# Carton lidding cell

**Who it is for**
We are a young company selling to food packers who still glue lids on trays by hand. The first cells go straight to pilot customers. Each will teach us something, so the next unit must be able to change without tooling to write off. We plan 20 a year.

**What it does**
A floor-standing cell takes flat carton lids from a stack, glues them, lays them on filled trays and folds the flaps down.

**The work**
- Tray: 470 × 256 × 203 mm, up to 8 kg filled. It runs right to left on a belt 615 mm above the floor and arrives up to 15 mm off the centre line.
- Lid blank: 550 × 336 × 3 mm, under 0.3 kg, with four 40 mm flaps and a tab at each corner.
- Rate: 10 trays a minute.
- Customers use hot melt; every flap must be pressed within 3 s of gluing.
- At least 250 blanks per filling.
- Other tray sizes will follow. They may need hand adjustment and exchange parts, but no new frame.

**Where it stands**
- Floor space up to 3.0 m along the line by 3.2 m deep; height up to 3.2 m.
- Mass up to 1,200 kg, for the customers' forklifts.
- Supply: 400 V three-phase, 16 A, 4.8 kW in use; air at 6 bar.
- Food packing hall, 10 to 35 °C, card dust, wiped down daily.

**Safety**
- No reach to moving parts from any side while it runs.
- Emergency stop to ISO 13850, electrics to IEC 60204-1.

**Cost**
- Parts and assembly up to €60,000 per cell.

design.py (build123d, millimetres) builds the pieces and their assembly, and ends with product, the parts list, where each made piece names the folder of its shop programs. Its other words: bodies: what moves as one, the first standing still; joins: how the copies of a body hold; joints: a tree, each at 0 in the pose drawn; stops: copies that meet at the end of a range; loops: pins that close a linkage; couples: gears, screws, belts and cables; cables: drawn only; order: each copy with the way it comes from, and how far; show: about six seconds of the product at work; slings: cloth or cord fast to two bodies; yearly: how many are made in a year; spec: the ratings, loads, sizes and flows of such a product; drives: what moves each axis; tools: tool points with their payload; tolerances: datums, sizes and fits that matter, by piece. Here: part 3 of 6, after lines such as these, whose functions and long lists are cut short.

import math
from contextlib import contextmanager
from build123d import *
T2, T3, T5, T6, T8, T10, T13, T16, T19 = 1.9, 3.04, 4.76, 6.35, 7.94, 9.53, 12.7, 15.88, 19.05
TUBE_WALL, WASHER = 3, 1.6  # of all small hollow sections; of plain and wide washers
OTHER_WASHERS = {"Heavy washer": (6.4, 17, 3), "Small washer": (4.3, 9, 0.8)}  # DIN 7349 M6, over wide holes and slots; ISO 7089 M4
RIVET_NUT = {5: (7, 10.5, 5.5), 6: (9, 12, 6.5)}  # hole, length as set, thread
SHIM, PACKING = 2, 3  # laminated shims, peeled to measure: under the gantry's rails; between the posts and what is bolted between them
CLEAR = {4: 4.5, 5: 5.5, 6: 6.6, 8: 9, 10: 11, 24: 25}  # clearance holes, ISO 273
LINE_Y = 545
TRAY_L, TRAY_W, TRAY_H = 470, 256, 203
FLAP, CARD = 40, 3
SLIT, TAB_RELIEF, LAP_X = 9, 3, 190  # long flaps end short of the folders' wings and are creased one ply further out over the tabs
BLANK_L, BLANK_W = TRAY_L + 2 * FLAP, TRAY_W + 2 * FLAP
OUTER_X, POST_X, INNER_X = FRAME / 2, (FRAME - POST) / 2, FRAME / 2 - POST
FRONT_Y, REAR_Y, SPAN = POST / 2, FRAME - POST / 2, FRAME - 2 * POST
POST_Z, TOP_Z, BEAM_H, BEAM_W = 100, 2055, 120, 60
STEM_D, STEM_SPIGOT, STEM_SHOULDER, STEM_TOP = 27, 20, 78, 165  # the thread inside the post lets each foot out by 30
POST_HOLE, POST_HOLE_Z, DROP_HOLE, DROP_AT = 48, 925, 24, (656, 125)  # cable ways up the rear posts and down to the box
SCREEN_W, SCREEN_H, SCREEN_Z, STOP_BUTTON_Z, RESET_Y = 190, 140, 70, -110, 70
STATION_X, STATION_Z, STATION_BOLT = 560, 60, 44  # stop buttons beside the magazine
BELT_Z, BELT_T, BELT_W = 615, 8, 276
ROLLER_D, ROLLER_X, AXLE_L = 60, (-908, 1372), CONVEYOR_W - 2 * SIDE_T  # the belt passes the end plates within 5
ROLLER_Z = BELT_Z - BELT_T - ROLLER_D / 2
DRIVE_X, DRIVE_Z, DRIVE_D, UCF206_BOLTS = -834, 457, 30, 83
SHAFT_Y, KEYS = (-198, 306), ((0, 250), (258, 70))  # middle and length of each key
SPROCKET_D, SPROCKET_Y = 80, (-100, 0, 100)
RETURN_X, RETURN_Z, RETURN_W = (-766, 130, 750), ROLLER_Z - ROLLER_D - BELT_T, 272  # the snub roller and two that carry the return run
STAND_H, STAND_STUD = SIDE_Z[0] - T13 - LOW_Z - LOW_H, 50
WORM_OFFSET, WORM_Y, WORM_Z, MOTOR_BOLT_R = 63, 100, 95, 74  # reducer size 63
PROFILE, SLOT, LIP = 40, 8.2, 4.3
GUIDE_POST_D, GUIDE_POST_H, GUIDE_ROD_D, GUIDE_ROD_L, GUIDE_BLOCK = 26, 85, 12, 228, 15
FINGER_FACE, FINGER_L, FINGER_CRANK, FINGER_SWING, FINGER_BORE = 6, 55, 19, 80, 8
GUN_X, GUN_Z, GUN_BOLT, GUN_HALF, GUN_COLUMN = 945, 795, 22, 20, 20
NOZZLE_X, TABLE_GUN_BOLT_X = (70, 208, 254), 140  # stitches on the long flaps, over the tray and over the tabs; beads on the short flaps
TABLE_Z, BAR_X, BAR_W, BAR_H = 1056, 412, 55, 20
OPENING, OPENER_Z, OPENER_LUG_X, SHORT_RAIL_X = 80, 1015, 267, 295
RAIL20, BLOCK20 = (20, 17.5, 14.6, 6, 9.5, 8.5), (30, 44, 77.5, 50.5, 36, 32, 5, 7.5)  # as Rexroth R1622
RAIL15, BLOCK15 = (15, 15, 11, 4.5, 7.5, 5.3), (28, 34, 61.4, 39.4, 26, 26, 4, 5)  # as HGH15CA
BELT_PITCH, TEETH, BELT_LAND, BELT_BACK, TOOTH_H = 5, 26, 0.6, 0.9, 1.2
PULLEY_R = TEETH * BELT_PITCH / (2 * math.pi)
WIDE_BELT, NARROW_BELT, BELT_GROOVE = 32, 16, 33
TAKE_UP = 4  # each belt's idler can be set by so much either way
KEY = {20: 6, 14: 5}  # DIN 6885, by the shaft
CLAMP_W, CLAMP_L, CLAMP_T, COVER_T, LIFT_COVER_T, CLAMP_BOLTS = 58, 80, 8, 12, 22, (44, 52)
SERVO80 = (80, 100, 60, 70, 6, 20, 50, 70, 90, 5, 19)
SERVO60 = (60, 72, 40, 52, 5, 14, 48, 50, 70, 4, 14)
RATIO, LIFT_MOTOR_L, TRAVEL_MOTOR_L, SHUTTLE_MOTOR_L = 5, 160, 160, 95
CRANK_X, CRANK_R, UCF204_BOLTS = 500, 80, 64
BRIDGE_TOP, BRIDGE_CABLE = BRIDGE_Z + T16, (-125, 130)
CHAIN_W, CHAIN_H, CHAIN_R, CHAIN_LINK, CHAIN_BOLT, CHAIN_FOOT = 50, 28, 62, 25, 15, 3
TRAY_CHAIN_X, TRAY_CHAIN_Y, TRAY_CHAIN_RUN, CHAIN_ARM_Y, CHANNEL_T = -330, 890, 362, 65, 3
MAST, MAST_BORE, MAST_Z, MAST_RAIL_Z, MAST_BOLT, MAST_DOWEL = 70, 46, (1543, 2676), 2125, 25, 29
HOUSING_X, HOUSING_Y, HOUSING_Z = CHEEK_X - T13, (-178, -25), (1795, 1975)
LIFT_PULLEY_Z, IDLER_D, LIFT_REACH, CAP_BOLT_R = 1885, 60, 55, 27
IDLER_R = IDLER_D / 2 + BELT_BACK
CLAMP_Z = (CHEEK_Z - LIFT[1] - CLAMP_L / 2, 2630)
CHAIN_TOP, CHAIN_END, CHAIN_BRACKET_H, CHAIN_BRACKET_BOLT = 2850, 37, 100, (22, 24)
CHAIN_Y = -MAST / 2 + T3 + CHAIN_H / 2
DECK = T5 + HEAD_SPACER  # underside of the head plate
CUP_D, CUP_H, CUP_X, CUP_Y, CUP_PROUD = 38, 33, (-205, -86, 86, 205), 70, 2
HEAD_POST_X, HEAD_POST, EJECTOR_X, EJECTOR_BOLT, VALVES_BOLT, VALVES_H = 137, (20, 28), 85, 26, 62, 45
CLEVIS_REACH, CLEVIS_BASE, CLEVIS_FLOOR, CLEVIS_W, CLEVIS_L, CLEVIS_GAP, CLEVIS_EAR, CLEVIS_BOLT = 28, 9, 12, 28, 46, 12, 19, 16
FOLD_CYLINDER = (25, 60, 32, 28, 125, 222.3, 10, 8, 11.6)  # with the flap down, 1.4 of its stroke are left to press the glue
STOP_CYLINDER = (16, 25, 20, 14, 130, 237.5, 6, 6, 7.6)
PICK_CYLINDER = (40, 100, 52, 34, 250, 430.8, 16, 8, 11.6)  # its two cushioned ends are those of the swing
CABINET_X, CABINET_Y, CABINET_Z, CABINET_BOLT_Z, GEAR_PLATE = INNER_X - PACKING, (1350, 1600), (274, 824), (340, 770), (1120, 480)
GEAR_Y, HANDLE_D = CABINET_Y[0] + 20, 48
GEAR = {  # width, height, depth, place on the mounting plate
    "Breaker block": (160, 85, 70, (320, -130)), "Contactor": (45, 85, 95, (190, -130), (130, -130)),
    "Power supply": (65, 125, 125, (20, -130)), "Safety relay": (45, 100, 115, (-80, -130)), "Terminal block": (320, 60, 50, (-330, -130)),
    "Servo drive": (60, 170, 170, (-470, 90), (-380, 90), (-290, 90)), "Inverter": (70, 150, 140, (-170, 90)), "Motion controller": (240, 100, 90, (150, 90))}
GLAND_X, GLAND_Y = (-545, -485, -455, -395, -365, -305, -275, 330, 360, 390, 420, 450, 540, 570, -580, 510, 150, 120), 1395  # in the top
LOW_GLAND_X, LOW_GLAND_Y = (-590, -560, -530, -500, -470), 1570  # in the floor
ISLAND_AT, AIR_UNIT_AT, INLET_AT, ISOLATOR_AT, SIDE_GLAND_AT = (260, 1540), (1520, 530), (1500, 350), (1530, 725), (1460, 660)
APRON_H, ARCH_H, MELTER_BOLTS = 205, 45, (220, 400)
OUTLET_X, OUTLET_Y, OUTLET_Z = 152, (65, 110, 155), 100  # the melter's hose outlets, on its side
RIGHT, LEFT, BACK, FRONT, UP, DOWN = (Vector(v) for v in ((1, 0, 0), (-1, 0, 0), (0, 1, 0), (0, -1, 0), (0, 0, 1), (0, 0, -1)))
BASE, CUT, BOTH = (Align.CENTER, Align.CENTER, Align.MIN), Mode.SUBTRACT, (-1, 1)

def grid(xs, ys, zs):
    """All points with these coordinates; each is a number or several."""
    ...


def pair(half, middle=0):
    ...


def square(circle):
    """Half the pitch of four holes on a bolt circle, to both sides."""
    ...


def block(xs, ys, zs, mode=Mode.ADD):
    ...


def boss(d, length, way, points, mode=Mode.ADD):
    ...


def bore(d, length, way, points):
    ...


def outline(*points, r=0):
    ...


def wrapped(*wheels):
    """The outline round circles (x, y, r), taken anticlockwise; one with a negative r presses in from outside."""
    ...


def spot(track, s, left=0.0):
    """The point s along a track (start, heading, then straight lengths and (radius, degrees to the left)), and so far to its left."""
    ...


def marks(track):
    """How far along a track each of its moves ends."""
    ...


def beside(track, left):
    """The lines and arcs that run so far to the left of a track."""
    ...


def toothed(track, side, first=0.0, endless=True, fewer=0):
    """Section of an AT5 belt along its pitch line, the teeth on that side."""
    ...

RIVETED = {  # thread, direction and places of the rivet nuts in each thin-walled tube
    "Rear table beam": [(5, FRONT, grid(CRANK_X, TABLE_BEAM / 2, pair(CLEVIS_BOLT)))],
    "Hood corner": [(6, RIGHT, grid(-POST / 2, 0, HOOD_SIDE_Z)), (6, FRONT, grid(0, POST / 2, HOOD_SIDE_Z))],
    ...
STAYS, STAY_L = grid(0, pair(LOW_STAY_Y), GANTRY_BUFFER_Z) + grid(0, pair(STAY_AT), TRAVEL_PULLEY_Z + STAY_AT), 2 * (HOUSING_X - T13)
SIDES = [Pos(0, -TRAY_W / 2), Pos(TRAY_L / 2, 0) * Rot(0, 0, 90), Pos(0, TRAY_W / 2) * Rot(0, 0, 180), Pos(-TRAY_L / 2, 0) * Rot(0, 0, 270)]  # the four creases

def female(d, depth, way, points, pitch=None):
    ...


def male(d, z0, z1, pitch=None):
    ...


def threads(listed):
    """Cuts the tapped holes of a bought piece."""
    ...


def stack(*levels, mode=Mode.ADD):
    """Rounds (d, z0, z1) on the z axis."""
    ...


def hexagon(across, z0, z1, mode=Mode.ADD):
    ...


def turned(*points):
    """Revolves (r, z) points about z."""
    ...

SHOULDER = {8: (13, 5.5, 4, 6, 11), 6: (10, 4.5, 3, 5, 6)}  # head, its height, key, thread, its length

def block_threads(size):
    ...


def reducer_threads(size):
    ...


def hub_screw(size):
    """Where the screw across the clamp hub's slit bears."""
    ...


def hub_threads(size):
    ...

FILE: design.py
def make_reducer_case(size):
    """Its face is z = 0 and the shaft points to +z."""
    flange, length, spigot, _, _, shaft, _, motor_spigot, *_ = size
    with BuildPart() as p:
        with BuildSketch(Plane.XY, Plane.XY.offset(22 - length)):
            RectangleRounded(flange, flange, 6)
        extrude(amount=-22)
        stack((flange - 2, 22 - length, -22), (spigot, 0, 3))
        stack((shaft + 0.1, -20, 3), (0.62 * flange + 1, -36.2, -19.8), (12.1, 30 - length, -36), (size[10] + 27, -length, 30.2 - length), (motor_spigot + 0.04, -length, 4 - length), mode=CUT)
        bore(10, flange, RIGHT, [hub_screw(size)])  # for the key that tightens the clamp hub
        threads(reducer_threads(size))
    return p.part


def make_reducer_output(size):
    with BuildPart() as p:
        stack((size[5], -20, size[6]), (0.62 * size[0], -36, -20))  # shaft and planet carrier
        stack((13, -36, -25), mode=CUT)
        block(pair(KEY[size[5]] / 2), (0, size[5] / 2 + 0.4 * KEY[size[5]]), (size[6] - 27, size[6] - 2))  # its key
    return p.part


def make_reducer_input(size):
    length = size[1]
    with BuildPart() as p:
        stack((12, 30 - length, -26), (size[10] + 26, 5 - length, 30 - length))  # sun and clamp hub
        stack((size[10], 5 - length, 28 - length), mode=CUT)
        block(pair(0.75), (0, size[0]), (-length, 24 - length), CUT)
        bore(CLEAR[5], 5, LEFT, [hub_screw(size)])
        bore(9.5, size[0], RIGHT, [hub_screw(size)])
        threads(hub_threads(size))
    return p.part


def make_servo_case(size, length):
    """Flange on z = 0; stator, then the brake and encoder cap; power and feedback plugs on +x."""
    flange, *_, spigot, circle, thread, shaft = size
    half, cap = flange / 2, 0.38 * length
    cut = circle / math.sqrt(2) - 1.7 * thread - half
    with BuildPart() as p:
        with BuildSketch():
            RectangleRounded(flange, flange, 6)
        extrude(amount=-8)
        extrude(Plane.XY.offset(-8) * outline(*[(x * c - y * s, x * s + y * c) for c, s in ((1, 0), (0, 1), (-1, 0), (0, -1)) for x, y in ((half, cut), (cut, half))]), cap + 8 - length)
        stack((spigot, 0, 3), (0.78 * flange, -length, cap - length))
        boss(20, half + 16, RIGHT, grid(0, 0, (cap + 14 - length, 16 - length)))
        stack((shaft + 0.1, 10 - length, 3), (0.5 * flange + 1, cap + 3.8 - length, -11.8), mode=CUT)
        bore(CLEAR[thread], 8, DOWN, grid(square(circle), square(circle), 0))
    return p.part


def make_servo_rotor(size, length):
    with BuildPart() as p:
        stack((size[10], 11 - length, 27), (0.5 * size[0], 4 - 0.62 * length, -12))
    return p.part


def toothed_wheel(belt):
    """Teeth and flanges of an AT5 pulley; a groove lies on the y axis."""
    r = PULLEY_R - BELT_LAND - 0.03
    with BuildPart() as p:
        with BuildSketch():
            Circle(r)
            with PolarLocations(r - 0.45, TEETH, 90):
                Trapezoid(4.3, 1.9, 70, rotation=90, mode=CUT)
        extrude(amount=belt / 2 + 1, both=True)
        stack((48, belt / 2 + 1, belt / 2 + 3), (48, -belt / 2 - 3, -belt / 2 - 1))
    return p.part


def pulley_threads(belt, side):
    return female(5, 10, LEFT, grid(16, 0, side * (belt / 2 + 8)))

def make_pulley(belt, shaft, side):
    """Keyed to its shaft and locked by a set screw."""
    with BuildPart() as p:
        add(toothed_wheel(belt))
        boss(32, 10, UP * side, grid(0, 0, side * (belt / 2 + 3)))
        stack((shaft, -belt, belt + 6), mode=CUT)
        block(pair(KEY[shaft] / 2 + 0.01), (0, shaft / 2 + 0.46 * KEY[shaft]), (-belt, belt + 6), CUT)
        threads(pulley_threads(belt, side))
    return p.part


def make_toothed_idler(belt):
    with BuildPart() as p:
        add(toothed_wheel(belt))
        stack((22, -belt, belt), mode=CUT)
    return p.part


def make_plain_idler(d, width):
    with BuildPart() as p:
        Cylinder(d / 2, width)
        Cylinder(11, width, mode=CUT)
    return p.part


def make_end_roller():
    with BuildPart() as p:
        add(make_plain_idler(ROLLER_D, BELT_W + 1))
        for way in (UP, DOWN):
            boss(ROLLER_D + 12, 2.5, way, [way * (BELT_W + 1) / 2])  # flanges keep the belt on track
        Cylinder(11, BELT_W + 6, mode=CUT)
    return p.part


def axle_threads(thread, length):
    return female(thread, 16, UP, grid(0, 0, -length / 2)) + female(thread, 16, DOWN, grid(0, 0, length / 2))


def make_idler_axle(width, z0, z1, thread=0):
    """Tapped at both ends, or an eccentric that a spanner turns on its screw."""
    with BuildPart() as p:
        stack((21.92, z0, z1), (27, z0, -width / 2 - 0.2))
        if thread:
            stack((27, width / 2 + 0.2, z1))
            threads(axle_threads(thread, z1 - z0))
        else:
            hexagon(24, width / 2 + 0.2, z1)
            bore(8.4, z1 - z0, UP, grid(0, TAKE_UP, z0))
    return p.part


def make_endless_belt(width, centres):
    with BuildPart() as p:
        extrude(toothed(((0, -PULLEY_R), 0, centres, (PULLEY_R, 180), centres, (PULLEY_R, 180)), 1), width / 2, both=True)
    return p.part


def make_lift_belt():
    first = CLAMP_Z[0] - LIFT_PULLEY_Z - CLAMP_L / 2 - BELT_PITCH / 2
    track = ((LIFT_REACH + IDLER_R, first), 90, CLAMP_Z[1] - CLAMP_Z[0] + CLAMP_L + BELT_PITCH)
    with BuildPart() as p:
        extrude(toothed(track, -1, BELT_PITCH / 2, False), WIDE_BELT / 2, both=True)
    return p.part


def make_lift_belt_loop():
    """The loop that stays in the carriage: off the lower idler, round the pulley, on to the upper idler."""
    wrap = 60
    start = (LIFT_REACH + IDLER_R * math.sin(math.radians(wrap)), IDLER_R * (math.cos(math.radians(wrap)) - 1) - PULLEY_R)
    track = (start, 180 - wrap, (IDLER_R, wrap), LIFT_REACH, (PULLEY_R, -180), LIFT_REACH, (IDLER_R, wrap))
    with BuildPart() as p:
        extrude(toothed(track, -1, marks(track)[2] % BELT_PITCH + BELT_PITCH, False, 1), WIDE_BELT / 2, both=True)
    return p.part


def make_clamp_plate():
    with BuildPart() as p:
        Box(CLAMP_W, CLAMP_L, CLAMP_T, align=BASE)
        with BuildSketch(Plane.YZ):
            with Locations((0, CLAMP_T - 0.7)):
                with GridLocations(BELT_PITCH, 1, 17, 1):
                    Trapezoid(4, 1.4, 69, rotation=180)
        extrude(amount=BELT_GROOVE / 2, both=True, mode=CUT)
        bore(CLEAR[5], CLAMP_T, UP, grid(pair(CLAMP_BOLTS[0] / 2), pair(CLAMP_BOLTS[1] / 2), 0))
    return p.part


CHAIN_BEND_Z = CHAIN_TOP - CHAIN_H / 2 - CHAIN_R
MAST_CHAIN = ((CHAIN_Y, MAST_Z[1] + CHAIN_END), 90, CHAIN_BEND_Z - MAST_Z[1] - CHAIN_END, (CHAIN_R, -180), CHAIN_BEND_Z - BRIDGE_TOP - CHAIN_END)
GANTRY_CHAIN = ((TRAY_CHAIN_Y, TOP_Z + CHANNEL_T + CHAIN_H / 2), 180, TRAY_CHAIN_RUN, (CHAIN_R, -180), LINE_Y + CHAIN_ARM_Y + 12 - TRAY_CHAIN_Y + TRAY_CHAIN_RUN)


def make_chain(track, last_side):
    """Side links, cross bars and two end links; its track lies in y and z."""
    length, half = marks(track)[-1], CHAIN_H / 2
    count = round(length / CHAIN_LINK)
    ends = [Edge.make_line(spot(track, s, -half), spot(track, s, half)) for s in (0, length)]
    bar = lambda s0, s1, h0, h1: Face(Wire.make_polygon([spot(track, s, h) for s, h in ((s0, h0), (s1, h0), (s1, h1), (s0, h1))]))
    links = [k * length / count for k in range(1, count)]
    side = Face(Wire(beside(track, half) + beside(track, -half) + ends)).cut(*[bar(s - 2, s + 2, k * (half - 7), k * (half + 2)) for s in links for k in BOTH])
    bars = [bar(s + 7, s + 18, k * (half - 2), k * (half - 0.3)) for s in links[:-1] for k in BOTH]
    bars += [bar(0, 22, half - CHAIN_FOOT, half), bar(length - 22, length, last_side * (half - CHAIN_FOOT), last_side * half)]
    with BuildPart() as p:
        extrude([Plane.YZ.offset(x) * f for x in (-CHAIN_W / 2, CHAIN_W / 2 - 2.5) for f in side.faces()], 2.5, dir=RIGHT)
        extrude([Plane.YZ.offset(2.5 - CHAIN_W / 2) * f for f in bars], CHAIN_W - 5, dir=RIGHT)
        for s, foot in ((12, 1), (length - 12, last_side)):
            out, into = (Vector(0, *spot(track, s, foot * h)) for h in (half, 0))
            bore(CLEAR[5], CHAIN_FOOT, (into - out).normalized(), [out + RIGHT * x for x in pair(CHAIN_BOLT)])
    return p.part


def make_bearing_ring(inside, outside):  # of a 6004
    with BuildPart() as p:
        Cylinder(outside / 2, 12, align=BASE)
        Cylinder(inside / 2, 12, align=BASE, mode=CUT)
    return p.part


UCF206, UCF204 = (108, UCF206_BOLTS, 14, 80, 31, 30, 40), (86, UCF204_BOLTS, 12, 60, 25, 20, 34)  # flange, bolts, its thickness, hub, its height, bore, height in all


def make_flange_bearing(size):
    side, bolts, thick, hub, high, shaft, _ = size
    with BuildPart() as p:
        with BuildSketch():
            RectangleRounded(side, side, 12)
        extrude(amount=thick)
        stack((hub, 0, high))
        chamfer(p.edges().group_by(Axis.Z)[-1], 4)
        stack((shaft + 14.1, 0, high), (shaft + 22.1, 7.9, 18.1), (hub - 18, high - 3, high), mode=CUT)
        bore(12, thick, UP, grid(pair(bolts / 2), pair(bolts / 2), 0))
    return p.part


def insert_threads(size):
    return female(6, 8, LEFT, grid(size[5] / 2 + 7, 0, size[6] - 4.5))


def make_bearing_insert(size):
    with BuildPart() as p:
        stack((size[5] + 14, 2, size[6]), (size[5] + 22, 8, 18))
        stack((size[5] + 0.02, 0, size[6]), mode=CUT)
        threads(insert_threads(size))
    return p.part


def keyed_bore(z0, z1):
    stack((DRIVE_D + 0.04, z0, z1), mode=CUT)
    block(pair(4.01), (0, DRIVE_D / 2 + 3.3), (z0, z1), CUT)


SPROCKET_THREADS = female(6, 10, FRONT, grid(0, DRIVE_D / 2 + 11, 15))


def make_sprocket():
    with BuildPart() as p:
        with BuildSketch():
            Circle(SPROCKET_D / 2)
            with PolarLocations(SPROCKET_D / 2, 10):
                Circle(7, mode=CUT)
        extrude(amount=10, both=True)
        stack((DRIVE_D + 22, -20, 20))
        keyed_bore(-20, 20)
        threads(SPROCKET_THREADS)
    return p.part


def make_conveyor_belt():
    """The snub roller wraps it 165 degrees round the sprockets; spare length hangs between the snub roller and the next, where there is room for a link of it.
    That sag, the links and the pockets for the sprockets' teeth are left out"""
    wheels = lambda t: ((DRIVE_X, DRIVE_Z, SPROCKET_D / 2 + t), (RETURN_X[0], RETURN_Z, t - BELT_T - ROLLER_D / 2), (ROLLER_X[1], ROLLER_Z, ROLLER_D / 2 + t), (ROLLER_X[0], ROLLER_Z, ROLLER_D / 2 + t))
    with BuildPart() as p:
        extrude(Plane.XZ * (wrapped(*wheels(BELT_T)) - wrapped(*wheels(0))), BELT_W / 2, both=True)
    return p.part


MOTOR_BOLTS = grid(square(2 * MOTOR_BOLT_R), square(2 * MOTOR_BOLT_R), 0)
WORM_AXIS = Vector(-WORM_OFFSET, WORM_Y, WORM_Z)
WORM_THREADS = female(10, 12, BACK, grid(pair(UCF206_BOLTS / 2), 0, pair(UCF206_BOLTS / 2)))


def make_worm_case():
    """Output flange on y = 0, motor flange on top."""
    with BuildPart() as p:
        with BuildSketch(Plane.XZ):
            RectangleRounded(108, 108, 12)
        extrude(amount=-12)
        boss(80, 50, BACK, grid(0, 0, 0))
        extrude(Plane.XZ.offset(-WORM_Y) * outline((-100, -62), (62, -62), (62, 62), (-20, 72), (-100, 72), r=12), 50, both=True)
        boss(84, 25, DOWN, [WORM_AXIS])
        boss(170, 12, DOWN, [WORM_AXIS])
        bore(45.1, WORM_Y + 50, BACK, grid(0, 0, 0))
        bore(101, 30.4, BACK, grid(0, WORM_Y - 15.2, 0))
        bore(25.1, WORM_Z + 45, DOWN, [WORM_AXIS])
        bore(70.04, 4, DOWN, [WORM_AXIS])
        threads(WORM_THREADS)
    return p.part


def make_worm_wheel():
    with BuildPart() as p:
        stack((45, -50, 50), (100, -15, 15))
        keyed_bore(-50, 50)
    return p.part


def make_worm():
    with BuildPart() as p:
        stack((25, -WORM_Z - 44.8, -5))
        stack((14, -31, -5), mode=CUT)
    return p.part


def make_conveyor_motor_case():
    """IEC 71 with its flange on z = 0 and its shaft downward."""
    with BuildPart() as p:
        with BuildSketch(Plane.XY.offset(36)):
            Circle(60)
            with PolarLocations(63, 32):
                Rectangle(12, 3)
        extrude(amount=124)
        stack((170, 0, 10), (70, -3, 0), (104, 10, 36))
        block(pair(40), (55, 108), (55, 140))  # terminal box
        stack((14.1, -3, 160), (69, 39.8, 140.2), mode=CUT)
        boss(13, 8, UP, [v + UP * 10 for v in MOTOR_BOLTS])  # heads of its flange screws
    return p.part


def make_conveyor_motor_cowl():
    with BuildPart() as p:
        turned((60, 160), (74, 160), (74, 212), (68, 228), (54, 238), (0, 238), (0, 235), (53, 235), (66, 226), (71, 211), (71, 163), (60, 163))
        stack((122, 160, 163))
    return p.part


def make_conveyor_motor_rotor():
    with BuildPart() as p:
        stack((14, -30, 158), (68, 40, 140))
    return p.part


def make_cylinder(size):
    """The rear eye is the origin, its pin lies along x and the rod points to +z."""
    piston, stroke, across, neck, length, _, rod, pin, eye = size
    with BuildPart() as p:
        extrude(Plane.YZ * wrapped((0, 0, pin + 1), (0, neck, pin)), eye / 2, both=True)
        if piston > 20:
            with BuildSketch(Plane.XY.offset(neck)):
                RectangleRounded(across, across, 3)
                with Locations((across / 2, 0), (-across / 2, 0)):
                    Rectangle(5, 4, mode=CUT)  # slots for the end switches
            extrude(amount=length)
        else:
            stack((across, neck, neck + 16), (across - 2.5, neck, neck + length), (across, neck + length - 30, neck + length - 14))
        stack((piston + 0.1, neck + 20, neck + 30 + stroke), (rod + 0.1, neck + 20, neck + length), mode=CUT)
        bore(pin + 0.05, eye, RIGHT, grid(-eye / 2, 0, 0))
    return p.part


def make_cylinder_rod(size):
    """With its rod eye, which is the origin."""
    piston, _, _, neck, _, closed, rod, pin, eye = size
    back = neck + 20 - closed
    with BuildPart() as p:
        stack((piston, back, back + 10), (rod, back, -26), (min(rod + 1, eye - 1), -30, -pin / 2))
        boss(2 * pin + 3, eye, RIGHT, grid(-eye / 2, 0, 0))
        bore(pin + 0.05, eye, RIGHT, grid(-eye / 2, 0, 0))
    return p.part


def make_round_cylinder(stroke):
    """ISO 6432, bore 20; the shoulder behind its nose is z = 0."""
    length = stroke + 92
    with BuildPart() as p:
        stack((22, 0, 14), (27, -16, 0), (21.3, -length, 0), (27, 16 - length, 32 - length))
        stack((20.1, -stroke - 30, -20), (8.1, -20, 14), mode=CUT)
    return p.part


def make_round_cylinder_rod(stroke, tip, pad=0):
    """Drawn in; it ends in a thread, or in a pad of that diameter."""
    with BuildPart() as p:
        stack((20, -stroke - 30, -stroke - 20), (8, -stroke - 20, tip))
        if pad:
            stack((pad, 16, tip))
            fillet(p.edges().group_by(Axis.Z)[-1], 4)
        else:
            hexagon(13, tip - 18, tip - 14)  # lock nut
    return p.part


OPENER_TIP = BAR_X + T13 / 2 - OPENING - OPENER_LUG_X + 5
G18 = (9.73, 0.907)  # G1/8, ISO 228


def make_suction_cup():
    """The blank lies on z = 0 and presses the lip back."""
    with BuildPart() as p:
        turned((CUP_D / 2 - 1.5, -CUP_PROUD), (CUP_D / 2, -CUP_PROUD), (CUP_D / 2, 4), (17, 11), (11.5, 17), (10.5, 20), (13, 23), (10, 27), (10, CUP_H), (G18[0] / 2, CUP_H), (G18[0] / 2, CUP_H + 7), (2, CUP_H + 7), (2, 14), (14, 8))
    return p.part


HOLDER_THREADS = male(12, DECK, DECK + 40, 1) + female(G18[0], 9, UP, grid(0, 0, CUP_H), G18[1])


def make_cup_holder():
    """Sprung stem with the vacuum passage through it, drawn as one piece; the blank lies on z = 0"""
    with BuildPart() as p:
        stack((14, CUP_H, DECK - 5), (17, DECK - 5, DECK), (12, DECK, DECK + 62), (9, DECK + 62, DECK + 98))
        stack((4, CUP_H, DECK + 98), mode=CUT)
        threads(HOLDER_THREADS)
    return p.part


def make_ejector():
    with BuildPart() as p:
        block(pair(10), pair(EJECTOR_BOLT + 6), (0, 5))
        block(pair(10), pair(EJECTOR_BOLT - 7), (0, 52))
        boss(14, 22, UP, grid(0, (-9, 9), 52))  # filter and vacuum switch
        bore(CLEAR[4], 5, UP, grid(0, pair(EJECTOR_BOLT), 0))
    return p.part


def make_head_connector():
    with BuildPart() as p:
        stack((18, -24, -14), (20, -14, 0), (34, 0, 14), (38, 14, 36), (30, 36, 44))
    return p.part


def make_air_coupling(lever):
    with BuildPart() as p:
        stack((12, -12, 0), (24, 0, 38), (16, 38, 48))
        if lever:
            boss(9, 20, LEFT, grid(0, 0, 32))
            extrude(Plane.XZ * outline((-16, 28), (-16, 37), (-56, 29), (-56, 25)), 4, both=True)
    return p.part


def make_glue_gun():
    """Screwed on along x; the nozzle points to +y."""
    with BuildPart() as p:
        block(pair(GUN_HALF), pair(20), pair(40))
        block(pair(11), (20, 38), (-24, 46))  # module
        boss(9, 10, BACK, grid(0, 38, 0))
        boss(20, 140, UP, grid(8, -29, -66))  # filter, with the hose's port at its foot
        boss(26, 14, UP, grid(0, 4, 40))
        bore(CLEAR[6], 2 * GUN_HALF, RIGHT, grid(-GUN_HALF, 0, pair(GUN_BOLT)))
    return p.part


def make_table_gun():
    """A heated bar with six modules that shoot upward"""
    nozzles = [side * x for side in BOTH for x in NOZZLE_X]
    with BuildPart() as p:
        block(pair(NOZZLE_X[-1] + 16), pair(GUN_HALF), pair(20))
        for x in nozzles:
            block(pair(11, x), pair(11), (20, 44))
        boss(9, 10, UP, grid(nozzles, 0, 44))
        boss(20, 20, DOWN, grid(-240, 0, -20))  # hose
        boss(12, 10, DOWN, grid((90, 110), 0, -20))  # air for the beads and for the stitches
        bore(CLEAR[6], 2 * GUN_HALF, BACK, grid(pair(TABLE_GUN_BOLT_X), -GUN_HALF, 0))
    return p.part


def make_gun_valve():
    with BuildPart() as p:
        stack((8, -10, 0), (30, 0, 20), (40, 20, 112))
        block((-22, 34), pair(16), (112, 128))
    return p.part


def make_photocell(nut=(T5 / 2, T5 / 2 + 4)):  # with its lock nut
    with BuildPart() as p:
        stack((18, -25, 25), (12, 25, 40))
        hexagon(24, *nut)
    return p.part


def make_touch_panel():
    with BuildPart() as p:
        block((0, 6), pair(SCREEN_W / 2), pair(SCREEN_H / 2))
        block((-42, 0), pair(SCREEN_W / 2 - 16), pair(SCREEN_H / 2 - 16))
        block((5, 6), pair(SCREEN_W / 2 - 18), pair(SCREEN_H / 2 - 18), CUT)
        bore(CLEAR[4], 6, RIGHT, grid(0, pair(SCREEN_W / 2 - 7), pair(SCREEN_H / 2 - 7)))
    return p.part


def make_stop_button():
    with BuildPart() as p:
        turned((0, -18), (11, -18), (11, 0), (15, 0), (15, 12), (12, 12), (12, 20), (20, 22), (20, 30), (12, 35), (0, 36))
    return p.part


def make_stop_contacts():  # ring nut with two opening contacts
    with BuildPart() as p:
        stack((30, -16, 0))
        block(pair(20), pair(15), (-48, -16))
        stack((22, -16, 0), mode=CUT)
    return p.part


def make_reset_button():
    with BuildPart() as p:
        stack((22, -18, 0), (30, 0, 10), (23, 10, 13))
    return p.part


def make_stop_station():
    """A mushroom button in its own box"""
    with BuildPart() as p:
        block(pair(12), pair(STATION_BOLT + 7), (0, 4))
        with BuildSketch():
            RectangleRounded(68, 68, 8)
        extrude(amount=54)
        stack((24, 54, 70), (40, 70, 82))
        bore(CLEAR[4], 4, UP, grid(0, pair(STATION_BOLT), 0))
    return p.part


def make_isolator_handle():
    with BuildPart() as p:
        stack((22, -18, 0), (HANDLE_D + 16, 0, 5), (HANDLE_D, 5, 16))
        block(pair(6), pair(HANDLE_D / 2 - 2), (16, 38))
    return p.part


def make_isolator():
    """Its ring nut draws it against the inside of the cabinet's wall"""
    with BuildPart() as p:
        stack((36, -16, 0))
        block(pair(35), pair(35), (-78, -16))
        stack((22, -16, 0), mode=CUT)
    return p.part


CABINET_MIDDLE = sum(CABINET_Z) / 2
GEAR_PLATE_BOLTS = grid(pair(GEAR_PLATE[0] / 2 - 15), GEAR_Y, pair(GEAR_PLATE[1] / 2 - 15, CABINET_MIDDLE))
COVER_BOLTS = grid(pair(CABINET_X - 12), CABINET_Y[1], (CABINET_Z[0] + 12, CABINET_Z[1] - 12))
ISLAND_BOLTS = grid(pair(100, ISLAND_AT[0]), ISLAND_AT[1], CABINET_Z[1])
AIR_UNIT_BOLTS = grid(CABINET_X, pair(52, AIR_UNIT_AT[0]), AIR_UNIT_AT[1])
CABINET_THREADS = female(8, 14, FRONT, GEAR_PLATE_BOLTS) + female(6, 14, FRONT, COVER_BOLTS) + female(5, 8, DOWN, ISLAND_BOLTS) + female(5, 8, LEFT, AIR_UNIT_BOLTS) + female(32, 8, LEFT, grid(CABINET_X, *INLET_AT), 1.5)


def make_cabinet():
    """In the frame's axes, open to the rear; the cover's gasket and the glands' rubber inserts are left out"""
    (y0, y1), (z0, z1) = CABINET_Y, CABINET_Z
    with BuildPart() as p:
        block(pair(CABINET_X), (y0, y1), (z0, z1))
        block(pair(CABINET_X - 2), (y0 + 2, y1), (z0 + 2, z1 - 2), CUT)
        boss(18, GEAR_Y - y0, FRONT, GEAR_PLATE_BOLTS)
        for v in COVER_BOLTS:
            block(pair(11, v.X), (y1 - 16, y1), pair(11, v.Z))
        boss(14, 8, DOWN, ISLAND_BOLTS)
        boss(14, 8, LEFT, AIR_UNIT_BOLTS)
        for way, glands in ((UP, grid(GLAND_X, GLAND_Y, z1 - 2)), (DOWN, grid(LOW_GLAND_X, LOW_GLAND_Y, z0 + 2)), (RIGHT, grid(CABINET_X - 2, *SIDE_GLAND_AT))):
            boss(25, 14, way, glands)
            bore(13, 14, way, glands)
        boss(44, 8, LEFT, grid(CABINET_X, *INLET_AT))
        bore(CLEAR[8], 2 * CABINET_X, RIGHT, grid(-CABINET_X, REAR_Y, CABINET_BOLT_Z))
        bore(22.3, 2, LEFT, grid(CABINET_X, *ISOLATOR_AT))
        threads(CABINET_THREADS)
    return p.part


def make_cabinet_cover():
    with BuildPart() as p:
        block(pair(CABINET_X), (CABINET_Y[1], CABINET_Y[1] + 2), CABINET_Z)
        for x in pair(450):
            block(pair(70, x), (CABINET_Y[1], CABINET_Y[1] + 16), pair(70, CABINET_MIDDLE))  # filter fan and outlet
            with Locations(*grid(x, CABINET_Y[1], [CABINET_MIDDLE + 20 * k for k in range(-2, 3)])):
                Box(110, 40, 8, mode=CUT)
        bore(CLEAR[6], 2, BACK, COVER_BOLTS)
        for x in pair(250):  # bow handles
            block(pair(6, x), (CABINET_Y[1], CABINET_Y[1] + 42), pair(66, CABINET_MIDDLE))
            block(pair(6, x), (CABINET_Y[1] + 2, CABINET_Y[1] + 32), pair(54, CABINET_MIDDLE), CUT)
    return p.part


def make_gear(name):
    """A switchgear unit with two ears, its back on y = 0"""
    wide, high, deep, *_ = GEAR[name]
    with BuildPart() as p:
        block(pair(12), (0, 4), pair(high / 2 + 15))
        block(pair(wide / 2), (0, 0.75 * deep), pair(high / 2))
        block(pair(wide / 2), (0, deep), pair(0.3 * high))  # the terminals lie on the steps above and below
        bore(CLEAR[5], 4, BACK, grid(0, 0, pair(high / 2 + 8)))
    return p.part


def make_mains_inlet():  # IEC 60309, 16 A, five poles
    with BuildPart() as p:
        stack((32, -12, 0), (70, 0, 8), (64, 8, 60))
        stack((56, 23, 60), mode=CUT)
        with Locations((0, 0, 23)):
            with PolarLocations(13.25, 5):
                Cylinder(2.5, 30, align=BASE)
    return p.part


def make_head_valves():
    with BuildPart() as p:
        block(pair(VALVES_BOLT + 6), pair(18), (0, 5))
        block(pair(VALVES_BOLT - 6), pair(18), (0, VALVES_H))
        bore(CLEAR[4], 5, UP, grid(pair(VALVES_BOLT), 0, 0))
    return p.part


def make_valve_island():
    with BuildPart() as p:
        block(pair(110), pair(35), (0, 6))
        block(pair(90), pair(35), (0, 22))
        with Locations((0, 0, 22)):
            with GridLocations(18, 1, 10, 1):
                Box(16, 64, 28, align=BASE)
        bore(CLEAR[5], 6, UP, grid(pair(100), 0, 0))
    return p.part


def make_air_unit():  # dump valve, filter and regulator with a G1/4 inlet
    with BuildPart() as p:
        block((0, 6), pair(60), pair(15))
        block((0, 50), pair(42), pair(22))
        boss(38, 90, DOWN, grid(27, 20, -22))
        boss(32, 50, UP, grid(27, (20, -20), 22))
        bore(CLEAR[5], 6, RIGHT, grid(0, pair(52), 0))
    return p.part


MELTER_THREADS = female(8, 14, UP, grid(pair(MELTER_BOLTS[0] / 2), pair(MELTER_BOLTS[1] / 2), 0))


def make_melter():
    """Tank and pump under a sloping cover, the filler tower in front and the controls behind."""
    def tapered(z0, z1, low, high, r):
        loft([Plane.XY.offset(z) * outline((x0, y0), (x1, y0), (x1, y1), (x0, y1), r=r) for z, (x0, x1, y0, y1) in ((z0, low), (z1, high))], ruled=True)

    with BuildPart() as p:
        tapered(20, 275, (-150, 146, -268, 110), (-142, 136, -258, 110), 14)
        tapered(275, 305, (-142, 136, -258, 110), (-126, 120, -232, 110), 14)
        tapered(20, 318, (-148, 146, 116, 262), (-134, 134, 116, 250), 16)  # control box
        block((-130, 130), (-245, 245), (0, 40))
        tapered(305, 322, (-124, 118, -110, 104), (-116, 110, -102, 96), 12)  # tank lid
        tapered(290, 505, (-38, 100, -252, -130), (-26, 88, -246, -148), 10)  # tower
        boss(34, 16, UP, grid(60, -215, 505))
        boss(24, 52, UP, grid(60, -215, 505))  # filler hose stub
        boss(26, 270, RIGHT, grid(-130, (-118, 128), 318))  # lid hinge and handle
        boss(24, 40, UP, grid(-118, 205, 318))
        block((-122, 126), (-280, -254), (20, 262), CUT)  # service door's recess
        block((-78, 86), (-280, -215), (20, 140), CUT)
        for x in (-108, 110):
            block(pair(24, x), (-266, -240), (0, 200))
            boss(27, 18, FRONT, grid(x, -266, (62, 100, 138, 176)))  # hose and gun sockets
        extrude(Plane.YZ.offset(-70) * outline((-215, 40), (-262, 40), (-280, 82), (-244, 126), (-215, 126)), 148)  # manifold
        boss(20, 8, Vector(0, -44, 36).normalized(), grid((-26, 24), -262, 104))
        boss(18, 6, Vector(0, -42, -18).normalized(), grid((-46, 2, 50), -271, 61))
        boss(22, 8, FRONT, grid(108, -254, 232))
        boss(22, 14, LEFT, grid(OUTLET_X, OUTLET_Y, OUTLET_Z))
        threads(MELTER_THREADS)
    return p.part


def make_tray():
    with BuildPart() as p:
        Box(TRAY_L, TRAY_W, TRAY_H, align=BASE)
        block(pair(TRAY_L / 2 - CARD), pair(TRAY_W / 2 - CARD), (CARD, TRAY_H - CARD), CUT)
    return p.part


def make_blank(thickness=CARD):
    with BuildPart() as p:
        with BuildSketch():
            Rectangle(BLANK_L, BLANK_W)
            with GridLocations(TRAY_L - SLIT + TAB_RELIEF, BLANK_W - FLAP, 2, 2):
                Rectangle(SLIT + TAB_RELIEF, FLAP, mode=CUT)
        extrude(amount=thickness)
    return p.part


def make_lid():
    with BuildPart() as p:
        Box(TRAY_L, TRAY_W, CARD, align=BASE)
        for side in BOTH:
            block((side * LAP_X, side * (TRAY_L / 2 - SLIT)), pair(TRAY_W / 2 + CARD), (0, CARD))
    return p.part


def flap(length, deep):
    """Its crease lies on the x axis."""
    with BuildPart() as p:
        block(pair(length / 2), (-deep, 0), (0, CARD))
    return p.part


def make_long_flap():
    return flap(2 * LAP_X, FLAP)


def make_flap_end():
    """The end of a long flap, which lies on a tab; the board between them bends, and is drawn cut"""
    return flap(TRAY_L / 2 - SLIT - LAP_X, FLAP - CARD)


def make_short_flap():
    return flap(TRAY_W, FLAP)


def make_corner_tab():
    return flap(FLAP - TAB_RELIEF, FLAP)


# ---------------------------------------------------------------- what each piece is

STAINLESS, ALUMINIUM, EXTRUDED, STEEL = "stainless steel 304", "aluminium 6061-T6", "aluminium 6063-T6", "mild steel S235"
CARTON = "#e6b872 paint"
MADE = [
    (STAINLESS, "stainless steel", """Front post, Rear post, Foot pad, Post cap, Rear post cap, Top cross beam, Top side beam, Beam stub, Stub cap, Gusset, Rear gusset, Arm gusset, Guard tab, Foot plate,
        Foot stem, Table arm, Front table beam, Rear table beam, Gantry beam, Rail pad, Chain tray, Operator box, Operator plate, Low side beam, Low cross beam, Corner bracket,
        Stand post, Stand sleeve, Hood keeper, Rear strut, Lower rear rail, Upper rear rail, Magazine cross tube, Magazine bed, Magazine guide, Back panel, Upper back panel, Magazine apron, Top clip,
        Retaining tab, Stand leg, Leg pad, End apron, Side apron, Stand top, Conveyor front side, Conveyor rear side, Conveyor end, Conveyor cross bar, Conveyor bearer, Drive shaft, Drive guard,
        Guide flare, Guide post, Guide rod, Stop finger, Table bar, Opening rail, Blank runner, Rear blank rail, Pusher, Picker side arm, Picker shaft, Gear plate, Pulley journal,
        Chain bracket, Chain arm, Long folder, Short folder, Folder wing, Folder lever, Magazine foot, Follower plate, Follower cheek, Rear floor, Tab bracket, Strip carrier, Station plate, Gate plate"""),
    (STEEL, "black paint", "Hood corner, Hood corner base, Hood side panel, Hood rear panel, Hood front panel"),
    (ALUMINIUM, "aluminium", """Guide block, Stop plate, Stop spacer, Gun column, Bar spacer, Block riser, Rail riser, Opener lug, Opener bracket, Shuttle bed, Picker arm, Picker crank, Travel idler plate,
        Travel motor plate, Bridge, Carriage cheek, Carriage spacer, Lift motor plate, Lift bearing plate, Bearing cap, Housing front, Carriage back, Bumper plate, Buffer post, Clamp cover,
        Mast flange, Head pillar, Tool plate, Head column, Head post, Head tie bar, Head plate, Head spacer, Pressure plate, Hinge lug, Eye sleeve, Clevis,
        Travel bearing plate, Travel axle plate, Travel stay, Lift clamp cover, Bar clamp"""),
    (EXTRUDED, "aluminium", "Guide profile, Long table profile, Short table profile, Mast"),
    ("PC", "clear", "Lower guard, Left guard, Right guard, Rear window"),
    ("HDPE", "white plastic", "Wear strip, Bed strip"),
    ("PA12", "grey plastic", "Guide bracket, Shuttle clamp"),
    (STAINLESS, "stainless steel", "Side lip, Follower weight")]
PIECES = {name: {"folder": name.lower().replace(" ", "_"), "material": material, "finish": finish} for material, finish, names in MADE for name in map(str.strip, names.split(","))}
PIECES["Foot stem"]["threads"] = male(24, STEM_SHOULDER, STEM_TOP)
PIECES["Stand post"]["threads"] = male(24, STAND_H, STAND_H + STAND_STUD)
PIECES["Stand sleeve"]["threads"] = female(24, 42, UP, grid(0, 0, 0))
PIECES["Guide rod"]["threads"] = male(8, -GUIDE_BLOCK - 11, 0)


def buy(sold_as, material, finish, parts, **more):
    """One unit; parts gives each of its pieces its grams, or its grams and threads."""
    for name, part in parts.items():
        grams, listed = part if isinstance(part, tuple) else (part, None)
        PIECES[name] = {"bought": sold_as, "material": material, "finish": finish, "grams": grams, **({"threads": listed} if listed else {}), **more}


for name, watts, volts, size, case, rotor in (("Lift", "1 kW 3.2 N m, spring brake 4.5 N m", 400, SERVO80, 3400, 900), ("Travel", "750 W 2.4 N m, spring brake 3.2 N m", 400, SERVO80, 3000, 750), ("Shuttle", "400 W 1.27 N m", 400, SERVO60, 1100, 300)):
    buy(f"servo motor {watts}, 3000 rpm, {volts} V, flange {size[0]}, multiturn absolute encoder", "aluminium and steel", "aluminium", {f"{name} motor": case, f"{name} motor rotor": rotor})
buy("planetary reducer 80, ratio 5, 110 N m", "steel and aluminium", "aluminium", {"Reducer case": (1500, reducer_threads(SERVO80)), "Reducer output": 500, "Reducer input": (150, hub_threads(SERVO80))})
buy("planetary reducer 60, ratio 5, 40 N m", "steel and aluminium", "aluminium", {"Small reducer case": (650, reducer_threads(SERVO60)), "Small reducer output": 200, "Small reducer input": (90, hub_threads(SERVO60))})
buy("timing pulley AT5, 26 teeth, 32 mm belt, bore 20 with keyway", "aluminium", "aluminium", {"Wide pulley": (120, pulley_threads(WIDE_BELT, -1))})
buy("timing pulley AT5, 26 teeth, 16 mm belt, bore 14 with keyway", "aluminium", "aluminium", {"Narrow pulley": (85, pulley_threads(NARROW_BELT, 1))})
buy("idler pulley AT5, 26 teeth, 32 mm belt, on two ball bearings", "aluminium and steel", "aluminium", {"Travel idler": 120, "Travel idler axle": (250, axle_threads(8, STAY_L))})
buy("idler pulley AT5, 26 teeth, 16 mm belt, on two ball bearings and an eccentric axle", "aluminium and steel", "aluminium", {"Shuttle idler": 70, "Shuttle idler axle": 70})
buy("smooth idler roller 60 x 38 on two ball bearings", "aluminium and steel", "aluminium", {"Lift idler": 260, "Lift idler axle": (250, axle_threads(8, 2 * (HOUSING_X - T13)))})
buy("flanged conveyor roller 60 x 282 on two sealed ball bearings", "stainless steel", "stainless steel", {"End roller": 1100, "End roller axle": (900, axle_threads(6, AXLE_L))})
buy("conveyor roller 60 x 272 on two sealed ball bearings", "stainless steel", "stainless steel", {"Return roller": 1000, "Return roller axle": (900, axle_threads(6, AXLE_L))})
buy("track roller 30 x 14 on needles, with stud M12 x 1.5", "stainless steel", "stainless steel", {"Track roller": 55, "Track roller stud": (35, male(12, -12, 0, 1.5))})
buy("index plunger M12 x 1.5, pin 6, stroke 9, with rest position and lock nut, stainless", "stainless steel", "stainless steel", {"Index plunger": (26, male(12, 0, T5, 1.5)), "Index plunger pin": 16})
buy("timing belt AT5, 32 wide, endless, 2480 long, steel cords", "TPU", "white plastic", {"Travel belt": 250}, flexible=True)
buy("timing belt AT5, 32 wide, open, 1250 long, steel cords", "TPU", "white plastic", {"Lift belt": 110, "Lift belt loop": 25}, flexible=True)
buy("timing belt AT5, 16 wide, endless, 1580 long, steel cords", "TPU", "white plastic", {"Shuttle belt": 86}, flexible=True)
buy("modular conveyor belt, flat top, 276 wide, 25.4 pitch, pinned shut in place", "acetal (POM)", "grey plastic", {"Conveyor belt": 9500})  # a chain of hinged links, drawn as one band
buy("toothed clamp plate for AT5 belt, 32 wide", "aluminium", "aluminium", {"Clamp plate": 90})
buy("cable chain 28 x 50, radius 62, 900 long", "PA6", "white plastic", {"Mast chain": 550}, flexible=True)
buy("cable chain 28 x 50, radius 62, 650 long", "PA6", "white plastic", {"Gantry chain": 400}, flexible=True)
buy("profile rail 20, 980 long", "bearing steel", "ground steel", {"Long rail": 2170})
buy("profile rail 20, 1060 long", "bearing steel", "ground steel", {"Gantry rail": 2340})
buy("profile rail 15, 700 long", "bearing steel", "ground steel", {"Shuttle rail": 1020})
buy("profile rail 15, 160 long", "bearing steel", "ground steel", {"Short rail": 230})
buy("carriage block for profile rail 20, sealed, 17.8 kN", "bearing steel", "ground steel", {"Rail block 20": (300, block_threads(BLOCK20))})
buy("carriage block for profile rail 15, sealed, 11.4 kN", "bearing steel", "ground steel", {"Rail block 15": (180, block_threads(BLOCK15))})
buy("flanged bearing unit UCF206, stainless", "stainless steel", "stainless steel", {"Drive bearing": 960, "Drive bearing insert": (150, insert_threads(UCF206))})
buy("flanged bearing unit UCF204, stainless", "stainless steel", "stainless steel", {"Picker bearing": 520, "Picker bearing insert": (80, insert_threads(UCF204))})
buy("sprocket for modular belt, 10 teeth, bore 30 with keyway", "acetal (POM)", "white plastic", {"Sprocket": (140, SPROCKET_THREADS)})
buy("gearmotor: worm reducer 63, ratio 15, hollow shaft 30, with induction motor 71, 0.37 kW, 1370 rpm, 400 V, and encoder", "aluminium and steel", "aluminium",
    {"Worm reducer": (4300, WORM_THREADS), "Worm wheel": 1400, "Worm": 500, "Conveyor motor": 4600, "Conveyor motor cowl": 300, "Conveyor motor rotor": 1700})
PIECES["Conveyor motor"]["finish"], PIECES["Conveyor motor cowl"]["finish"] = "dark grey paint", "white paint"
for name, size, grams in (("Fold", FOLD_CYLINDER, (280, 170)), ("Stop", STOP_CYLINDER, (90, 55)), ("Picker", PICK_CYLINDER, (1150, 620))):
    buy(f"air cylinder {size[0]} x {size[1]} with rod eye and end switches, {round(0.6 * math.pi * size[0] ** 2 / 4)} N at 6 bar", "aluminium and stainless steel", "aluminium", {f"{name} cylinder": grams[0], f"{name} cylinder rod": grams[1]})
buy("round air cylinder 20 x 60 with nose pad and end switches, 188 N at 6 bar", "aluminium and stainless steel", "aluminium", {"Tab cylinder": (156, male(22, 0, 14, 1.5)), "Tab cylinder rod": 65})
buy("round air cylinder 20 x 80 with end switches, 188 N at 6 bar", "aluminium and stainless steel", "aluminium", {"Opener cylinder": (180, male(22, 0, 14, 1.5)), "Opener cylinder rod": (85, male(8, OPENER_TIP - 14, OPENER_TIP))})
buy("bellows suction cup 38 mm, G1/8 male, 38 N", "rubber NBR", "#0c8a46 plastic", {"Suction cup": (16, male(G18[0], CUP_H, CUP_H + 7, G18[1]))})
buy("sprung suction cup holder M12 x 1, G1/8", "stainless steel", "stainless steel", {"Cup holder": (75, HOLDER_THREADS)})
buy("vacuum ejector with filter and vacuum switch, 24 V", "aluminium", "aluminium", {"Ejector": 140})
buy("plug and socket connector, 12 poles, 24 V 4 A, with air passage, M20", "aluminium", "aluminium", {"Head connector": (120, male(20, -14, 0, 1.5))})
buy("air shut-off valve with lever, M12", "brass", "nickel", {"Head valve": (130, male(12, -12, 0))})
buy("air quick coupling, M12", "brass", "nickel", {"Air coupling": (100, male(12, -12, 0))})
buy("hot melt glue gun 230 V 160 W with thermostat and filter", "aluminium", "aluminium", {"Glue gun": 700})
buy("hot melt glue gun with six modules, 230 V 600 W, with thermostat and filter", "aluminium", "aluminium", {"Table gun": 2900})
buy("insulating spacer 18 x 6.6 x 10, steatite", "ceramic", "white plastic", {"Insulator": 6})
buy("solenoid valve for glue gun 24 V 5 W", "aluminium", "aluminium", {"Gun valve": (320, male(8, -10, 0))})
buy("hot melt melter 7 l with filler tower and gear pump, 400 V 3 kW, thermostat and thermal fuse", "steel and plastics", "#173f80 paint", {"Melter": (50000, MELTER_THREADS)})
buy("photocell sensor M18, 24 V", "brass", "nickel", {"Photocell": (60, male(18, -25, 25, 1))})
buy("touch panel 7 inch, 24 V 10 W", "plastics and glass", "dark grey plastic", {"Touch panel": 700})
buy("emergency stop button 22 mm, two channels", "plastics", "red plastic", {"Stop button": (45, male(22, -18, 0, 1.5)), "Stop contacts": (40, female(22, 16, DOWN, grid(0, 0, 0), 1.5))})

buy("emergency stop button 40 mm in an enclosure, two channels", "plastics", "red plastic", {"Stop station": 190})
buy("reset push button 22 mm, 24 V", "plastics", "blue plastic", {"Reset button": (25, male(22, -18, 0, 1.5)), "Reset contacts": (35, female(22, 16, DOWN, grid(0, 0, 0), 1.5))})
buy("main switch, lockable isolator, 400 V 25 A, for a 22 mm hole", "plastics", "red plastic", {"Isolator handle": (70, male(22, -18, 0, 1.5)), "Isolator": (230, female(22, 16, DOWN, grid(0, 0, 0), 1.5))})
buy("stainless enclosure 1244 x 550 x 250 with cable glands, IP54", "stainless steel", "stainless steel", {"Cabinet": (26000, CABINET_THREADS)})
buy("enclosure cover 1244 x 550 with handles and filter fan 24 V 5 W", "stainless steel", "stainless steel", {"Cabinet cover": 12000})
for name, sold_as, grams in (("Breaker block", "circuit breakers 400 V, 3 x 3 poles, 10 A", 1100), ("Contactor", "safety contactor 400 V 12 A, 24 V coil", 480),
                             ("Power supply", "power supply 400 V to 24 V 10 A", 1000), ("Safety relay", "two-channel safety relay 24 V with instant and delayed outputs", 350), ("Terminal block", "terminal block, 60 ways, with earth bar", 900),
                             ("Servo drive", "servo drive 400 V, 3 A, 9 A peak, safe torque off, brake output", 1800), ("Inverter", "frequency inverter 400 V 0.37 kW, safe torque off", 1100),
                             ("Motion controller", "motion controller 24 V with inputs and outputs", 900)):
    buy(sold_as, "plastics", "dark grey plastic", {name: grams})
buy("mains inlet IEC 60309, 400 V 16 A, five poles, M32", "plastics", "red plastic", {"Mains inlet": (210, male(32, -12, 0, 1.5))})
buy("valve block, four 5/2 solenoid valves 24 V, field bus node with twenty inputs", "aluminium", "aluminium", {"Head valves": 420})
buy("valve island, nine 5/2 solenoid valves and a vacuum ejector, 24 V, field bus node with sixteen inputs", "aluminium", "aluminium", {"Valve island": 1500})
buy("air service unit G1/4 with dump valve and pressure switch, 6 bar", "aluminium", "aluminium", {"Air unit": 900})
buy("polyurethane buffer 16 x 15, M5 stud", "TPU", "black rubber", {"Buffer": (6, male(5, -8, 0))})
buy("polyurethane block buffer 70 x 22 x 35 on a steel plate, for two M5", "TPU", "black rubber", {"Lift buffer": 107})
buy("polyurethane block buffer 110 x 20 x 30 on a steel plate, for two M6", "TPU", "black rubber", {"Gantry buffer": 144})
buy("laminated shim 40 x 40 x 2, peelable", "stainless steel", "stainless steel", {"Rail shim": 24})
buy("laminated shim 30 x 30 x 3, peelable", "stainless steel", "stainless steel", {"Post shim": 20})
buy("laminated shim 25 x 180 x 3.2, peelable", "aluminium", "aluminium", {"Carriage shim": 37})
buy("clamping screw with upright grip M6 x 30, stainless", "stainless steel", "stainless steel", {"Clamping grip": (50, male(6, -30, 0))})
buy("flanged plain bush 8 x 10 x 10, plastic", "acetal (POM)", "black plastic", {"Hinge bush": 1})
buy("plain bush 6 x 8 x 8, plastic", "acetal (POM)", "black plastic", {"Finger bush": 0.25})
buy("square tube plug 90 x 90", "HDPE", "black plastic", {"Tube plug": 28})
buy("tube plug 40 x 30", "HDPE", "black plastic", {"Bed plug": 8})
buy("levelling foot M12, base 56", "stainless steel", "stainless steel", {"Levelling foot": (190, male(12, 42, 110))})
buy("wing knob M8 x 40, stainless", "stainless steel", "stainless steel", {"Wing knob": (55, male(8, -40, 0))})
buy("adjustable clamping lever M6 x 20", "zinc", "black paint", {"Clamping lever": (60, male(6, -20, 0))})
buy("heavy washer DIN 7349 M6, 17 x 3", "stainless steel", "stainless steel", {"Heavy washer": 4.6})
buy("thrust washer 6 x 12 x 1.5, plastic", "acetal (POM)", "white plastic", {"Thrust washer": 0.2})
for _, length in KEYS:
    buy(f"parallel key 8 x 7 x {length}", "stainless steel", "stainless steel", {f"Key {length}": round(0.44 * length)})
for d in (4, 5, 6, 8):
    buy(f"T-slot nut for profile, slot 8, M{d}", "stainless steel", "stainless steel", {f"Slot nut M{d}": (10, female(d, 5.5, DOWN, grid(0, 0, 0)))})
buy("carton tray 470 x 256 x 203", "card", CARTON, {"Tray": 420}, prop=True)
buy("lid blank 550 x 336", "card", CARTON, {"Blank": 90}, prop=True)
buy("lid blank 550 x 336, creased", "card", CARTON, {"Lid": 58, "Long flap": 7.4, "Flap end": 0.7, "Short flap": 5, "Corner tab": 0.7}, prop=True)
buy("stack of 200 lid blanks", "card", CARTON, {"Blank stack": 18000}, prop=True)
for d, grams in ((6, 3), (8, 6)):
    buy(f"wide washer ISO 7093 M{d}", "stainless steel", "stainless steel", {f"Wide washer M{d}": grams})
for d, (_, length, thread) in RIVET_NUT.items():
    buy(f"blind rivet nut M{d}, countersunk, sheet 1.5-4, stainless", "stainless steel", "stainless steel", {f"Rivet nut M{d}": (round(0.012 * d ** 3, 1), female(d, thread, UP, grid(0, 0, -length)))})
for d in (POST_HOLE, DROP_HOLE):
    buy(f"cable grommet for a {d} mm hole", "rubber EPDM", "grey rubber", {f"Grommet {d}": d // 5})
PIECES.update({f"Lock nut M{d}": {"bought": f"ISO7040 M{d}", "finish": "stainless steel"} for d in (5, 6, 8, 10)})
PIECES.update({f"{name} M{d}": {"bought": f"{standard} M{d}", "finish": "stainless steel"} for name, standard, sizes in (("Nut", "ISO4032", (6, 8, 24)), ("Thin nut", "ISO4035", (12, 24))) for d in sizes})
PIECES.update({"Dowel": {"bought": "ISO2338 6x24"}, "Cross pin": {"bought": "ISO2338 6x40"}, "Locating pin": {"bought": "ISO2338 8x80"}, "Insert": {"bought": "INSERT M4x8"}, "Washer": {"bought": "ISO7089 M8", "finish": "stainless steel"},
               "Small washer": {"bought": "ISO7089 M4", "finish": "stainless steel"}, "Bearing inner ring": {"bought": "BEARING 6004"}, "Bearing outer ring": {"bought": "BEARING 6004"}})


# ---------------------------------------------------------------- the cell, in the order in which it is built

PLACES, BARRELS, BODIES, ORDER = {}, {}, {"frame": []}, [[]]
JOINS, JOINTS, LOOPS, COUPLES, DRIVES, STOPS = ([] for _ in range(6))
FOLDERS = list(zip(("front", "right", "rear", "left"), SIDES, (True, False) * 2))  # name, crease, and whether it is a long one
RAILS_OPEN = {"left rail": OPENING, "right rail": OPENING}
STOPS_OPEN = {f"{side} {station} stop": FINGER_SWING for side in ("front", "rear") for station in ("station", "gate")}
CAP, BUTTON, SUNK, GRUB, SHOULDERED = "Cap screw", "Button screw", "Countersunk screw", "Set screw", "Shoulder screw"
STANDARD = {CAP: "ISO4762", BUTTON: "ISO7380", SUNK: "ISO10642", GRUB: "ISO4026"}
HERE, HALF_TURN = Location(), Rot(0, 0, 180)


def facing(at, z, x=None):
    return Plane(at, x_dir=x, z_dir=z).location


def point(frame, *at):
    return (frame * Pos(*at)).position


def toward(frame, way):
    return point(frame, way) - frame.position


def lay(piece, places, on="frame"):
    """Gives copies their places and their body; returns their names."""
    known = PLACES.setdefault(piece, [])
    names = [f"{piece}-{len(known) + k + 1}" for k in range(len(places))]
    known += [p if isinstance(p, Location) else Pos(p) for p in places]
    BODIES.setdefault(on, []).extend(names)
    return names


def route(way, far):
    """A straight way in, or a list of moves from the place outward."""
    return {"path": [list(v) for v in way]} if isinstance(way, list) else {"in_place": way} if isinstance(way, str) else {"from": list(way), "travel": far}


def step(names, way, far=0):
    ORDER[-1].append({"put": list(names), **route(way, far)})
    return ORDER[-1][-1]["put"]


def join(how, names, *others):
    """Joins each copy to its fellow in each list, or to the one copy in it."""
    for other in others:
        JOINS.extend([name, other[k * len(other) // len(names)], how] for k, name in enumerate(names))


def put(piece, places, way=UP, far=200, on="frame", **joins):
    names = lay(piece, places, on)
    step(names, way, far)
    for how, others in joins.items():
        join(how, names, *(others if isinstance(others, tuple) else [others]))
    return names


def unit(way, far, *parts):
    """The pieces of one bought unit, each (piece, place, body), go in together."""
    names = [lay(piece, [place], on)[0] for piece, place, on in parts]
    step(names, way, far)
    return names


@contextmanager
def bench(name, way, far=0):
    """What is put inside is built aside and then goes in as one."""
    ORDER.append([])
    yield
    steps = ORDER.pop()
    ORDER[-1].append({"group": name, "steps": steps})
    step(["@" + name], way, far)


def screws(kind, d, length, way, points, on="frame", frame=HERE, slot=None, grip=0, far=0, then=(), washer=None):
    """Screws that point along way from these points. slot: the nuts that were slid into a profile, grip under the heads; far and then: their way out."""
    piece, way = f"{kind} {'' if kind == SHOULDERED else 'M'}{d}x{length}", toward(frame, way)
    if kind == SHOULDERED:
        *_, thread, tip = SHOULDER[d]
        buy(f"shoulder screw {d} x {length}, M{thread} x {tip}, with thread lock", "stainless steel", "stainless steel", {piece: (round(0.0062 * d * d * (length + 16)), male(thread, -length - tip, -length))})
    else:
        PIECES[piece] = {"bought": f"{STANDARD[kind]} M{d}x{length}", "finish": "stainless steel"}
    points = [point(frame, p) for p in points]
    if slot is not None:
        slot_nuts(slot, d, way, [p + way * grip for p in points])
    if washer:
        put(washer, [facing(p, -way) for p in points], -way, 10, on)
        points = [p - way * OTHER_WASHERS.get(washer, [WASHER])[-1] for p in points]
    far = far or length + 8
    return put(piece, [facing(p, -way) for p in points], [-way * far, *then] if then else -way, far, on)


def slot_nuts(slot, d, way, points):
    slot += lay(f"Slot nut M{d}", [facing(p + way * LIP, -way, RIGHT) for p in points])


def rivet_nuts(*tubes):
    for tube_ in tubes:
        piece, copy = tube_.rsplit("-", 1)
        frame = PLACES[piece][int(copy) - 1]
        for d, way, points in RIVETED[piece]:
            out = toward(frame, -way)
            put(f"Rivet nut M{d}", [facing(point(frame, v), out) for v in points], out, 20, crimp=[tube_])


def joint(name, kind, on, at, axis, span=None, moves=None, **more):
    JOINTS.append({"name": name, "type": kind, "on": on, "moves": moves or name, "at": list(Vector(at)), "axis": list(axis), **({"range": list(span)} if span else {}), **more})


def drive(name, by, rated, peak, speed, **more):
    DRIVES.append({"joint": name, "by": list(by), "rated": rated, "peak": peak, "speed": speed, **more})


def linkage(name, kind, size, on, anchor, pin, axis, way):
    """An air cylinder from a fixed eye to a pin on the body of that name; returns its two copies."""
    along = (pin - anchor).normalized()
    out = (pin - anchor).length - size[5]
    joint(f"{name} cylinder", "hinge", on, anchor, axis, (-30, 30))
    joint(f"{name} rod", "slide", f"{name} cylinder", anchor, along, (-out, size[1] - out))
    BARRELS[name] = facing(anchor + along * (size[3] + 8), along, axis)
    LOOPS.append({"between": [f"{name} rod", name], "at": list(pin), "axis": list(axis)})
    return unit(way, 0, (f"{kind} cylinder", facing(anchor, along, axis), f"{name} cylinder"), (f"{kind} cylinder rod", facing(pin, along, axis), f"{name} rod"))


def clevis(frame, on, lengths):
    put("Clevis", [frame], toward(frame, UP), 60, on)
    for y, length in zip(pair(CLEVIS_BOLT), lengths):
        screws(CAP, 5, length, DOWN, grid(0, y, CLEVIS_BASE), on, frame)


def reducer(name, small, frame, on, screw, length, plate):
    """A reducer on the far side of a plate; its output and input are bodies of their own."""
    size, kind = (SERVO60, "Small reducer") if small else (SERVO80, "Reducer")
    _, output, sun = unit(toward(frame, DOWN), 80, (f"{kind} case", frame, on), (f"{kind} output", frame, f"{name} pulley"), (f"{kind} input", frame, f"{name} rotor"))
    screws(screw, size[4], length, DOWN, grid(square(size[3]), square(size[3]), plate), on, frame)
    for body in ("pulley", "rotor"):
        joint(f"{name} {body}", "hinge", on, frame.position, toward(frame, UP))
    COUPLES.append({"follows": f"{name} rotor", "drive": f"{name} pulley", "ratio": RATIO, "between": [sun, output], "unit": True})
    return sun


def pulley(name, small, frame):
    belt, side, shaft = (NARROW_BELT, 1, SERVO60[5]) if small else (WIDE_BELT, -1, SERVO80[5])
    wheel = put("Narrow pulley" if small else "Wide pulley", [frame], toward(frame, UP), 60, f"{name} pulley")
    screws(GRUB, 5, 6, LEFT, grid(shaft / 2 + 6, 0, side * (belt / 2 + 8)), f"{name} pulley", frame)
    return wheel


def servo(name, size, frame, on, sun):
    frame *= Pos(0, 0, -size[1])
    motor = unit(toward(frame, DOWN), 60, (f"{name.title()} motor", frame, on), (f"{name.title()} motor rotor", frame, f"{name} rotor"))
    screws(CAP, size[9], 16, UP, grid(square(size[8]), square(size[8]), -8), on, frame)
    screws(CAP, 5, 16, LEFT, [hub_screw(size) + UP * size[1]], f"{name} rotor", frame, far=size[0])
    join("clamp", [sun], motor[1:])
    return motor


def post_screws(out, y, heights, sheet, shims_from):
    """Through wide holes in the sheet, and through shims that fill what the welded posts leave."""
    put("Post shim", [facing(v, -out, UP) for v in grid(out.X * INNER_X, y, heights)], shims_from, 100)
    screws(BUTTON, 6, 16, out, grid(out.X * (INNER_X - PACKING - sheet), y, heights), washer="Heavy washer")
